We want a small robot figure for the desk: a chunky cube with eyes, arms and legs that people pose by hand so it looks caught mid-walk. It doesn't walk, so no batteries and nothing to charge. It's for adults and older children who buy from our stall and web shop, and half the fun is pulling it apart and swapping bits without tools. We'd like to sell hats and mouths for it later, so leave somewhere for them to go. Blue cube and eyes, white arms, red legs, and a slightly daft, lopsided look that changes when you move the eyes. About 100 a year, made in single sets as orders come in.

With its arms up it should fit a space 130 mm wide, 65 mm deep and 100 mm high, and weigh no more than 70 g. Arms should go all the way round at the shoulder, feet should turn out to 20 degrees each, and everything should stay where it's put. It should stand on a desk tilted 15 degrees in any sensible pose, and not drop apart when you lift it by one limb or an eye. People will lean a thumb on a raised hand, a toe or an eye while holding the cube; call that 25 N. It lives indoors, up to 35 °C on a warm shelf.

Aim for £3 a set in material and bought parts, with no tooling to pay back. We're a general model and gift workshop: laser cutter, resin and filament printers, a small mill and lathe, casting gear, a spray booth, and the usual suppliers for mouldings, magnets, springs and screws.

The designer's answer:

The hard load here is a thumb. The whole figure may weigh 70 g, or 0.7 N, while the thumb pushes with 25 N at the end of an arm. The joints therefore have two jobs that pull apart: turn and hold softly, but carry a side load some 36 times the figure's weight.

**Colours, volume and the cube**

A hundred sets a year at £3 rules out a mould for each shape. Resin printing would do the shapes, but three colours mean three resins to change and wash for every single set. Filament printing needs no tooling and no paint if each piece is one colour. I choose PLA: it is cheap, stiff and softens at about 55 °C, which leaves 20 degrees above the warm shelf. For printed PLA I allow about 45 MPa along the layers and 25 MPa across them.

Seven pieces follow: a blue body, two blue eyes, two white arms and two red legs. Elbows and ankles stay rigid, because the brief asks for movement at shoulders, feet and eyes only.

The body is 50 mm wide, 38 deep and 50 high. Solid, it would be about 85 cm³, or 105 g at 1.24 g/cm³, which breaks the mass limit alone. I draw it as a plain block and have it printed as a 1.2 mm skin on a 7 per cent grid. Skin and socket walls come to about 14,700 mm² × 1.2 mm = 18 cm³ and the grid to nearly 5, so about 28 g. The grid also ties the sockets to the skin.

**A joint that forgives the printer**

Screws, springs or magnets at six joints would eat into the £3. A plain push-fit peg costs nothing, but an error of 0.1 mm on its diameter is the difference between loose and stuck. I give every peg 0.2 mm of play and let two tapered prongs make the grip. Each prong has a pad drawn 0.15 mm into the bore, so it must bend by that much. The slits, and flats along the peg, let air out of the blind socket.

I estimate 5.4 N from each arm prong. With friction of 0.35 at a 5.5 mm radius, two of them hold 2 × 5.4 × 0.35 × 5.5 = 21 N·mm. An arm weighs about 0.067 N; even with all of that at the fingertips, 42 mm out, it asks for only 2.8 N·mm. The arm pulls out at about 3.8 N, which is easy by hand.

Now the thumb. Pushing a raised hand outward, 40 mm above the shoulder axis, gives 25 × 40 = 1,000 N·mm at the wall. The arm doesn't simply pop out: the peg cocks, with about 1,000 / 18 = 56 N at mouth and tip, and friction of 2 × 56 × 0.35 = 39 N beats the 25 N push. It has to carry the load. A neat 5.8 mm peg would see 1,000 / 19.2 = 52 MPa and break. So arms and legs enter at their whole thickness, 10.8 and 11.8 mm, with no step.

A simple fork would leave only the springy prongs to carry that bending, so the limb pegs keep a stiff core between them. At the slit's end the arm's core is 5 mm thick and about 10 wide. The moment there has dropped to about 540 N·mm, which gives 13 MPa; the slit's corner raises it, to an estimated 24. The eyes are loaded close to the face and have a plain shank and a fork. A thumb 6 mm out gives 25 × 6 = 150 N·mm, or 8 MPa on the shank; the prongs behind it are weaker and have still to be worked out.

**Eight sockets in one cube**

A single shaft joining both arms would turn them together, and it would also cut through the mouth socket. Each arm gets its own blind socket, 11 mm across and 19 deep, 16.3 mm above the underside. That bore's lowest line is 10.8 mm up. The hip sockets pass beneath it, so they stop at 9.5 mm and leave a 1.3 mm wall. Short hips are the price of long shoulders; the arms have the longer lever.

Eyes, mouth and hat share one socket, 6 mm across and 14.5 deep, so an accessory can go in any of the four. The hat's entry is flared to 8.4 mm.

The body prints on its back. Shoulder and hip sockets then lie on their sides, so they get a teardrop roof, cut off 0.2 mm above the bore.

**Limbs that clear the table and each other**

The arm leaves the wall in a gentle curve, turns through a tight elbow and ends in an open hand. The elbow stands 32.4 mm off the wall, so the figure is 115 mm wide. The fingers clear the wall by 3 mm. Legs of 31 mm put the shoulder axis 47.3 mm up, so a hanging hand clears the table by 5 mm.

Outside the socket, the elbow is the arm's weak place. Its inner radius is only 1.1 mm, and bending crowds there: 883 N·mm × 3.96 / (91.6 × 1.44 × 1.1) = 24 MPa for a solid section. As printed I expect nearer 29, so the arm gets walls six beads thick.

Each leg is a column on two toes and a heel. The toes reach 31 mm ahead and the heel 20 behind, which gives a long flat sole. A thumb under a toe, 29 mm ahead of the hip, makes 725 N·mm; on a solid column that is 4.5 MPa, and about 6 with its hollow middle. Pushed down from above, the toe is worse: I estimate 14 MPa across the layers at the ankle, of the 25 I allow.

The eyes are 17.5 and 19.5 mm across, for the lopsided face. Their pupils sit 8 and 24 degrees off axis, so turning an eye changes the look. An undercut behind each rim takes a fingernail.

All pegs print lying down, so their prongs bend along the layers; two flats on each give the support a flat to stand on.

**Putting it together**

There are no bought parts, cables or glue. Break off brims and supports and clear the slits. Lay the body on its back and push in the eyes, then the legs until they seat, then stand it up and add the arms, held near the root. A broken piece is replaced the same way, unless its peg has snapped off in the blind socket.

**Check against the brief**

- Space, arms up: met. 115 mm wide of 130, at most 54 deep of 65 with the feet turned any way, 89.5 high of 100.
- Mass, 70 g: met on estimate. Body 28 g, four limbs 28 and eyes 4 make about 60 g. The spec gives 51 g, also an estimate, and I miss that; the slicer's weights must show which figure to correct.
- Arms all the way round: met at the joint, which has no stop. With a foot turned out well past 20 degrees, a hanging hand can touch its toe.
- Feet out 20 degrees each: met; turned equally, they reach about 25 before the heels touch. They can't both point dead ahead: the inner toes meet at about 4 degrees out.
- Staying put, and lifting by one piece: to be tested. The weakest joint should pull out at 2.9 N against 0.6 N for the whole figure. PLA creeps, so the grip will ease with time, sooner on a warm shelf. If too little is left after a spell at 35 °C, the prongs must be thickened.
- 15 degree tilt: to be tested; I estimate 18 in the worst pose.
- 25 N thumb: to be tested. The limbs' estimates lie below the strengths I allow (the eyes' prongs have none yet), but a thumb on the side of a foot brings the short hip peg to about 38 of 45 MPa. A whole hand's strength will break a limb.
- 35 °C: met for softening; grip as above.
- Places for hat and mouth, colours, a lopsided look that the eyes change: met. Swapping without tools: to be tested with the grip.
- Cost: not costed. At 60 g, £3 allows £50 a kilo for filament, supports and waste included; the supplier's price has to be set against that before release. The hollow body, single-colour prints and absence of bought parts and tooling serve it.

The eyes are small parts that come off, so the figure is sold with a warning: not for children under three. For older children it is still a toy, and must be assessed to EN 71 and marked before it is sold.

design.py (build123d, millimetres) builds the pieces and their assembly, and ends with product, the parts list, where each made piece names the folder of its shop programs. Its other words: bodies: what moves as one, the first standing still; joints: a tree, each at 0 in the pose drawn; stops: copies that meet at the end of a range; order: each copy with the way it comes from, and how far; show: about six seconds of the product at work; yearly: how many are made in a year; spec: the ratings, loads, sizes and flows of such a product.

FILE: design.py
"""Plug-together cube figure: a body, two eyes, two arms and two legs, printed in PLA, held by their own sprung pegs, and posed by hand."""
from collections import namedtuple
from math import radians, sin

from build123d import *


# Body: a plain block, which prints as a skin on sparse infill; heights count from its underside
BODY_W, BODY_D, BODY_H = 50, 38, 50
BODY_R = 4.5
HAT_Y, HAT_FLARE = -9, 1.2  # empty socket in the top, with a flared entry
MOUTH_Z = 12.5  # empty socket in the face
EYE_X, EYE_Z = 10.6, 35
SHOULDER_Y, SHOULDER_Z = -8, 16.3
HIP_X, HIP_Y = 12.7, -3

# Plug joints: the stiff part of a peg carries the load, and two prongs press their pads on the bore and keep the pose.
# The prongs taper, so that they bend evenly; the slits between them let the air out of the socket.
Plug = namedtuple("Plug", "bore depth length prong root tip")  # socket; peg's length; a prong's length and thicknesses
SMALL = Plug(6, 14.5, 14, 10, 2.3, 1.4)  # eyes, mouth and hat
# A limb goes in at its whole thickness, with no step, and seats on the floor of its socket
SHOULDER = Plug(11, 19, 19, 10.5, 2.3, 1.4)
HIP = Plug(12, 9.5, 9.5, 8.7, 1.7, 1.2)  # short, since the shoulder's socket passes just above it
PLAY = 0.2  # off the peg's diameter
GRIP = 0.15  # each pad is drawn this far into the bore: so far its prong is bent when it sits
PAD_L, PAD_RAMP = 0.6, 2  # the pad's crest, and the ramp behind it
NOSE, NOSE_L = 0.6, 1  # lead-in of the pad, about 30 degrees
LEAD_IN = 0.5  # peg tips and socket entries
ROOT_R = 0.5  # fillet at the root of an eye's peg, clear of the socket's lead-in
PEG_FLAT, FLAT_R = 0.4, 2  # off the top and bottom of a peg as it prints, lying, so that support stands on a flat
SLIT = 0.6  # a limb's peg has its prongs on either side of a stiff core
ROOF, ROOF_ANGLE = 0.2, 50  # shoulder and hip sockets print lying: a teardrop roof, cut off this far above the bore

# Eyes: the face is lopsided, one eye larger than the other
SMALL_EYE_D, LARGE_EYE_D = 17.5, 19.5
EYE_RIM = 1.3  # the widest line stands this far off the face
NAIL_GAP, NAIL_H = 1.5, 1  # undercut behind the rim, deep and high, for a fingernail
SMALL_SQUINT, LARGE_SQUINT = 8, 24  # pupil off the eye's axis, degrees
IRIS_D, IRIS_DEPTH = 5.6, 1.2
PUPIL_D = 3.8
DIMPLE_D = 1.4

# Arm: a round sleeve along two arcs and a straight, then three fingers in the plane of the bend
ARM_D = SHOULDER.bore - PLAY
UPPER_R, UPPER_BEND = 59, 23
ELBOW_R, ELBOW_BEND = 6.5, 102
FOREARM_L = 16
WAIST_D, CUFF_D, CUFF_R = 10.6, 11.6, 0.6  # the sleeve narrows a little, and flares to its cuff
FINGER_D, FINGER_L, FINGER_R = 5.6, 15.8, 0.8
MIDDLE_D, MIDDLE_L, MIDDLE_R = 5.2, 12.4, 1.6
FINGER_SPREAD = 22
FINGER_ROOT = 1.5  # the fingers' axes meet this far inside the cuff
PALM_ROWS = ((0, 7.5, 6.6), (4, 8.5, 6.2), (8, 10.5, 5.4), (11.5, 10, 2))  # along the hand, width, thickness

# Leg: a column on two toes and a heel, flat underneath
LEG_D, LEG_H = HIP.bore - PLAY, 31
TOE_Z = 3  # axis of toes and heel above the sole
TOE_SPREAD = 14.5
TOE_FORK_Y = 6  # the toes' axes meet this far behind the column's
TOE_ROWS = ((9, 14.2), (23, 12.9), (37.5, 11.5))  # along the toe from the fork, diameter
HEEL_ROWS = ((20, 10.8), (9, 12.8))  # behind the column, diameter
HEEL_X = 0.3  # each half of the heel lies this far off the middle
TIP_R = 2.6
INSTEP_R = 2.5  # blend round the ankle and between the toes

# Pose, degrees; left and right are those of someone who faces the figure
LEFT_ARM_SWING, RIGHT_ARM_SWING = 0, 48  # forward from straight up and from straight down
LEFT_SPLAY, RIGHT_SPLAY = 26, 20
LEFT_GAZE, RIGHT_GAZE = 15, 0  # pupils turned inward, and this far down

FACE_Y = -BODY_D / 2
ON_AXIS = (Align.CENTER, Align.CENTER, Align.MIN)

# The sockets: the middle of each entry, with Z into the body; those of the limbs have X toward the back
BACK = (0, 1, 0)
HAT_SOCKETS = [Plane((0, HAT_Y, BODY_H), z_dir=(0, 0, -1))]
FACE_SOCKETS = [Plane((x, FACE_Y, z), z_dir=BACK) for x, z in ((0, MOUTH_Z), (-EYE_X, EYE_Z), (EYE_X, EYE_Z))]
SHOULDER_SOCKETS = [Plane((side * BODY_W / 2, SHOULDER_Y, SHOULDER_Z), x_dir=BACK, z_dir=(-side, 0, 0)) for side in (-1, 1)]
HIP_SOCKETS = [Plane((side * HIP_X, HIP_Y, 0), x_dir=BACK, z_dir=(0, 0, 1)) for side in (-1, 1)]


def socket(plug, flare=LEAD_IN, roofed=False):
    """The room of a flat-bottomed socket with its flared entry, from the origin along +Z; roofed: with a teardrop toward -X."""
    r = plug.bore / 2
    with BuildPart() as room:
        with BuildSketch():
            Circle(r)
            if roofed:
                eave, ridge = Vector(0, r).rotate(Axis.Z, ROOF_ANGLE), r / sin(radians(ROOF_ANGLE))
                Polygon(eave, (-ridge, 0), (eave.X, -eave.Y), align=None)
                Rectangle(2 * (r + ROOF), 2 * plug.bore, mode=Mode.INTERSECT)
        extrude(amount=plug.depth)
        Cone(r + flare, r, flare, align=ON_AXIS)
    return room.part


def padded_peg(plug):
    """A peg before it is slit, from the origin along +Z, with its lead-in, pads toward Y and flats toward X."""
    r, end, rise = (plug.bore - PLAY) / 2, plug.length, PLAY / 2 + GRIP
    crest = end - NOSE_L - PAD_L
    with BuildPart() as peg:
        Cylinder(r, end, align=ON_AXIS)
        chamfer(peg.edges().sort_by(Axis.Z)[-1], LEAD_IN)
        # A pad has the peg's own radius, set off to its side, so that it bears at its middle
        for side in (-1, 1):
            with BuildSketch(Plane.XZ.offset(side * rise)):
                Polygon((0, crest - PAD_RAMP), (r - NOSE, crest - PAD_RAMP), (r, crest), (r, crest + PAD_L), (r - NOSE, end),
                        (0, end), align=None)
            revolve(axis=Axis((0, -side * rise, 0), (0, 0, 1)))
        # The flats run out in a curve toward the root
        with BuildSketch(Plane.XZ):
            with Locations(*[(side * (2 * r - PEG_FLAT), end + ROOT_R) for side in (-1, 1)]):
                RectangleRounded(2 * r, 2 * end, FLAT_R)
        extrude(amount=r, both=True, mode=Mode.SUBTRACT)
    return peg.part


def forked_peg(plug):
    """For eyes: a plain shank with a root fillet, and beyond it two prongs with a round-ended slit between them."""
    blank, r = padded_peg(plug), (plug.bore - PLAY) / 2
    narrow, wide = r - plug.root, r - plug.tip
    fork = plug.length - plug.prong + narrow
    with BuildPart() as peg:
        add(blank)
        Cylinder(r + ROOT_R, ROOT_R, align=ON_AXIS)
        with Locations((0, 0, ROOT_R)):
            Torus(r + ROOT_R, ROOT_R, mode=Mode.SUBTRACT)
        with BuildSketch(Plane.YZ):
            Polygon((narrow, fork), (wide, plug.length), (-wide, plug.length), (-narrow, fork), align=None)
            with Locations((0, fork)):
                Circle(narrow)
        extrude(amount=plug.bore, both=True, mode=Mode.SUBTRACT)
    return peg.part


def cored_peg(plug):
    """For arms and legs: a stiff core, which widens to the tip and bears there in the bore, with a prong on either side of it."""
    blank, r = padded_peg(plug), (plug.bore - PLAY) / 2
    root, tip = r - plug.root, r - plug.tip
    fork = plug.length - plug.prong + SLIT / 2
    with BuildPart() as peg:
        add(blank)
        with BuildSketch(Plane.YZ):
            Polygon((root - SLIT, fork), (root, fork), (tip, plug.length), (tip - SLIT, plug.length), align=None)
            with Locations((root - SLIT / 2, fork)):
                Circle(SLIT / 2)
            mirror(about=Plane.YZ)
        extrude(amount=plug.bore, both=True, mode=Mode.SUBTRACT)
    return peg.part


def finger(diameter, length, tip_r):
    """A finger from the origin along +X, with a blunt tip."""
    with BuildPart() as part:
        with BuildSketch(Plane.YZ):
            Circle(diameter / 2)
        extrude(amount=length)
        fillet(part.edges().sort_by(Axis.X)[-1], tip_r)
    return part.part


def hand():
    """Two long fingers and a short middle one on a palm, from the wrist at the origin along +X."""
    outer, middle = finger(FINGER_D, FINGER_L, FINGER_R), finger(MIDDLE_D, MIDDLE_L, MIDDLE_R)
    with BuildPart() as part:
        for along, width, thickness in PALM_ROWS:
            with BuildSketch(Plane.YZ.offset(along)):
                SlotOverall(width, thickness)
        loft()
        add(middle)
        for side in (-1, 1):
            add(outer, rotation=(0, 0, side * FINGER_SPREAD))
    return part.part


def eye(diameter, squint):
    """Flat back on z = 0, dome up, peg down; the pupil lies toward +X."""
    r, pin = diameter / 2, forked_peg(SMALL)
    iris = Plane(Pos(0, 0, EYE_RIM) * Rot(0, squint, 0)).offset(r - IRIS_DEPTH)
    with BuildPart() as part:
        with BuildSketch(Plane.XZ):
            with BuildLine():
                Polyline((0, EYE_RIM + r), (0, 0), (r - NAIL_GAP, 0), (r - NAIL_GAP, NAIL_H), (r, EYE_RIM))
                RadiusArc((r, EYE_RIM), (0, EYE_RIM + r), -r)
            make_face()
        revolve(axis=Axis.Z)
        with Locations(iris):
            Cylinder(IRIS_D / 2, 2 * IRIS_DEPTH, align=ON_AXIS, mode=Mode.SUBTRACT)
            Sphere(PUPIL_D / 2)
        with Locations(iris.offset(PUPIL_D / 2)):
            Sphere(DIMPLE_D / 2, mode=Mode.SUBTRACT)
        add(pin, rotation=(180, 0, 0))
    return part.part


def make_body():
    """Origin in the middle of the underside; the face looks along -Y."""
    rooms = [(HAT_SOCKETS, socket(SMALL, HAT_FLARE)), (FACE_SOCKETS, socket(SMALL)),
             (SHOULDER_SOCKETS, socket(SHOULDER, roofed=True)), (HIP_SOCKETS, socket(HIP, roofed=True))]
    with BuildPart() as body:
        Box(BODY_W, BODY_D, BODY_H, align=ON_AXIS)
        fillet(body.edges(), BODY_R)
        for entries, room in rooms:
            with Locations(*entries):
                add(room, mode=Mode.SUBTRACT)
    return body.part


def make_small_eye():
    return eye(SMALL_EYE_D, SMALL_SQUINT)


def make_large_eye():
    return eye(LARGE_EYE_D, LARGE_SQUINT)


def make_arm():
    """Origin in the shoulder face, peg along -X; the arm bends toward +Y and lies flat in XY."""
    pin, fingers = cored_peg(SHOULDER), hand()
    with BuildPart() as arm:
        with BuildLine() as path:
            upper = JernArc((0, 0), (1, 0), UPPER_R, UPPER_BEND)
            elbow = JernArc(upper @ 1, upper % 1, ELBOW_R, ELBOW_BEND)
        with BuildSketch(Plane.YZ):
            Circle(ARM_D / 2)
        sweep(path=path.line)
        forearm = Plane(elbow @ 1, x_dir=(elbow % 1).rotate(Axis.Z, 90), z_dir=elbow % 1)
        with BuildSketch(Plane(forearm.location * Plane.XZ.location)):
            with BuildLine():
                Polyline((ARM_D / 2, 0), (0, 0), (0, FOREARM_L), (CUFF_D / 2, FOREARM_L))
                ThreePointArc((CUFF_D / 2, FOREARM_L), (WAIST_D / 2, FOREARM_L / 2), (ARM_D / 2, 0))
            make_face()
        revolve(axis=Axis(forearm.origin, forearm.z_dir))
        fillet(arm.faces().filter_by(GeomType.PLANE).sort_by(Axis.Y)[-1].edges(), CUFF_R)
        with Locations(forearm.offset(FOREARM_L - FINGER_ROOT).origin):
            add(fingers, rotation=(0, 0, UPPER_BEND + ELBOW_BEND))
        add(pin, rotation=(0, -90, 0))
    return arm.part


def make_leg():
    """Origin in the sole under the column; the toes point along -Y."""
    pin = cored_peg(HIP)
    down, fork = (0, 0, -1), Vector(0, TOE_FORK_Y, TOE_Z)
    toe = Vector(0, -1, 0).rotate(Axis.Z, TOE_SPREAD)
    rows = [(Plane((HEEL_X, y, TOE_Z), x_dir=down, z_dir=(0, -1, 0)), d) for y, d in HEEL_ROWS]
    rows += [(Plane(fork + toe * along, x_dir=down, z_dir=toe), d) for along, d in TOE_ROWS]
    with BuildPart() as leg:
        # One half of the foot flows from the heel to its toe; the other is its mirror image
        for plane, diameter in rows:
            with BuildSketch(plane):
                Circle(diameter / 2)
        loft()
        fillet(leg.faces().filter_by(GeomType.PLANE).edges(), TIP_R)
        split(bisect_by=Plane.XY, keep=Keep.TOP)
        split(bisect_by=Plane.YZ, keep=Keep.TOP)
        mirror(about=Plane.YZ)
        Cylinder(LEG_D / 2, LEG_H, align=ON_AXIS)
        ankle = leg.faces().filter_by(GeomType.CYLINDER).sort_by(Axis.Z)[-1].edges().filter_by(GeomType.BSPLINE)
        cleft = leg.edges().filter_by(Plane.YZ).sort_by(Axis.Y)[0]
        fillet([*ankle, cleft], INSTEP_R)
        with Locations((0, 0, LEG_H)):
            add(pin, rotation=(0, 0, 90))
    return leg.part


# Where the joints lie on the standing figure
LEFT_SHOULDER = (-BODY_W / 2, SHOULDER_Y, LEG_H + SHOULDER_Z)
RIGHT_SHOULDER = (BODY_W / 2, SHOULDER_Y, LEG_H + SHOULDER_Z)
LEFT_HIP = (-HIP_X, HIP_Y, LEG_H)
RIGHT_HIP = (HIP_X, HIP_Y, LEG_H)
LEFT_EYE = (-EYE_X, FACE_Y, LEG_H + EYE_Z)
RIGHT_EYE = (EYE_X, FACE_Y, LEG_H + EYE_Z)
# Each foot turns in until the toes meet, and out until the heels do. These ranges hold with the other foot as posed;
# turned together, each goes from over 20 degrees toe-in to over 50 toe-out
LEFT_HIP_RANGE, RIGHT_HIP_RANGE = (-38, 5), (-3.5, 37)
FULL_TURN = (-180, 180)  # arms and eyes have no stop and turn on without end

if __name__ == "__main__":
    arm, leg = make_arm(), make_leg()
    assembly = Compound(children=[
        Pos(0, 0, LEG_H) * make_body(),  # Body-1
        Pos(LEFT_EYE) * Rot(90, 0, -LEFT_GAZE) * make_small_eye(),  # Small eye-1
        Pos(RIGHT_EYE) * Rot(90, 0, 180 + RIGHT_GAZE) * make_large_eye(),  # Large eye-1
        Pos(LEFT_SHOULDER) * Rot(90 + LEFT_ARM_SWING, 180, 0) * arm,  # Arm-1
        Pos(RIGHT_SHOULDER) * Rot(-90 - RIGHT_ARM_SWING, 0, 0) * arm,  # Arm-2
        Pos(-HIP_X, HIP_Y, 0) * Rot(0, 0, -LEFT_SPLAY) * leg,  # Leg-1
        Pos(HIP_X, HIP_Y, 0) * Rot(0, 0, RIGHT_SPLAY) * leg,  # Leg-2
    ])

THUMB = 25  # newtons
BLUE, WHITE, RED = "#11589c plastic", "white plastic", "#b0121a plastic"

# What plugs into the body, in the order of assembly; out: the way it pulls out
Limb = namedtuple("Limb", "name joint copy plug at out turn")
LIMBS = [
    Limb("left eye", "left eye", "Small eye-1", SMALL, LEFT_EYE, (0, -1, 0), FULL_TURN),
    Limb("right eye", "right eye", "Large eye-1", SMALL, RIGHT_EYE, (0, -1, 0), FULL_TURN),
    Limb("left leg", "left hip", "Leg-1", HIP, LEFT_HIP, (0, 0, -1), LEFT_HIP_RANGE),
    Limb("right leg", "right hip", "Leg-2", HIP, RIGHT_HIP, (0, 0, -1), RIGHT_HIP_RANGE),
    Limb("left arm", "left shoulder", "Arm-1", SHOULDER, LEFT_SHOULDER, (-1, 0, 0), FULL_TURN),
    Limb("right arm", "right shoulder", "Arm-2", SHOULDER, RIGHT_SHOULDER, (1, 0, 0), FULL_TURN),
]


def joint(limb):
    """It turns, pulls right out, and stays where it is set by its prongs' friction; a leg comes out with the figure lifted."""
    return {"name": limb.joint, "type": "turn-slide", "on": "body", "moves": limb.name, "at": limb.at, "axis": limb.out,
            "range": {"turn": limb.turn, "slide": (0, limb.plug.length)}, "comes_out": True,
            "holds_by": [limb.copy, "Body-1"], "lifted": limb.plug is HIP}


def pose(seconds, shoulders, hips, eyes):
    pairs = {"shoulder": shoulders, "hip": hips, "eye": eyes}
    move = {f"{side} {name}.turn": angle for name, pair in pairs.items() for side, angle in zip(("left", "right"), pair)}
    return {"move": move, "seconds": seconds}


# The figure is passive: it has no motor, cable, board or supply.
# Its pieces are meant to pull out, and the eyes are small parts: it is not for children under three, and is sold with that warning.
product = {
    "name": "Plug-together cube figure",
    "yearly": 100,
    "pieces": {
        "Body": {"folder": "body", "material": "PLA", "finish": BLUE},
        "Small eye": {"folder": "small_eye", "material": "PLA", "finish": BLUE},
        "Large eye": {"folder": "large_eye", "material": "PLA", "finish": BLUE},
        "Arm": {"folder": "arm", "material": "PLA", "finish": WHITE},
        "Leg": {"folder": "leg", "material": "PLA", "finish": RED},
    },
    "bodies": {"body": ["Body-1"], **{limb.name: [limb.copy] for limb in LIMBS}},
    "joints": [joint(limb) for limb in LIMBS],
    "stops": [{"joint": f"{side} hip.turn", "at": end, "between": ["Leg-1", "Leg-2"]}
              for side, ends in (("left", LEFT_HIP_RANGE), ("right", RIGHT_HIP_RANGE)) for end in ends],
    "order": [{"put": ["Body-1"]}, *[{"put": [limb.copy], "from": limb.out, "travel": 2 * limb.plug.length} for limb in LIMBS]],
    "show": [
        pose(1.5, shoulders=(-135, -130), hips=(-28, 0), eyes=(0, 180)),
        pose(1.2, shoulders=(-20, -30), hips=(0, 28), eyes=(180, 0)),
        pose(1.2, shoulders=(-110, -150), hips=(-16, 12), eyes=(105, -90)),
        pose(1.0, shoulders=(0, -132), hips=(0, 0), eyes=(-75, 90)),
        pose(1.1, shoulders=(0, 0), hips=(0, 0), eyes=(0, 0)),
    ],
    "spec": {
        "grams": 51,
        # A firm thumb on the raised hand, on a toe and on an eye, with the body held
        "loads": [
            {"on": "Arm-1", "newtons": THUMB, "way": [-1, 0, 0], "at": [-38, SHOULDER_Y, 87.3]},
            {"on": "Leg-2", "newtons": THUMB, "way": [0, 0, 1], "at": [15, -32, 0]},
            {"on": "Large eye-1", "newtons": THUMB, "way": [0, 0, -1], "at": [EYE_X, -25, 74]},
        ],
    },
}
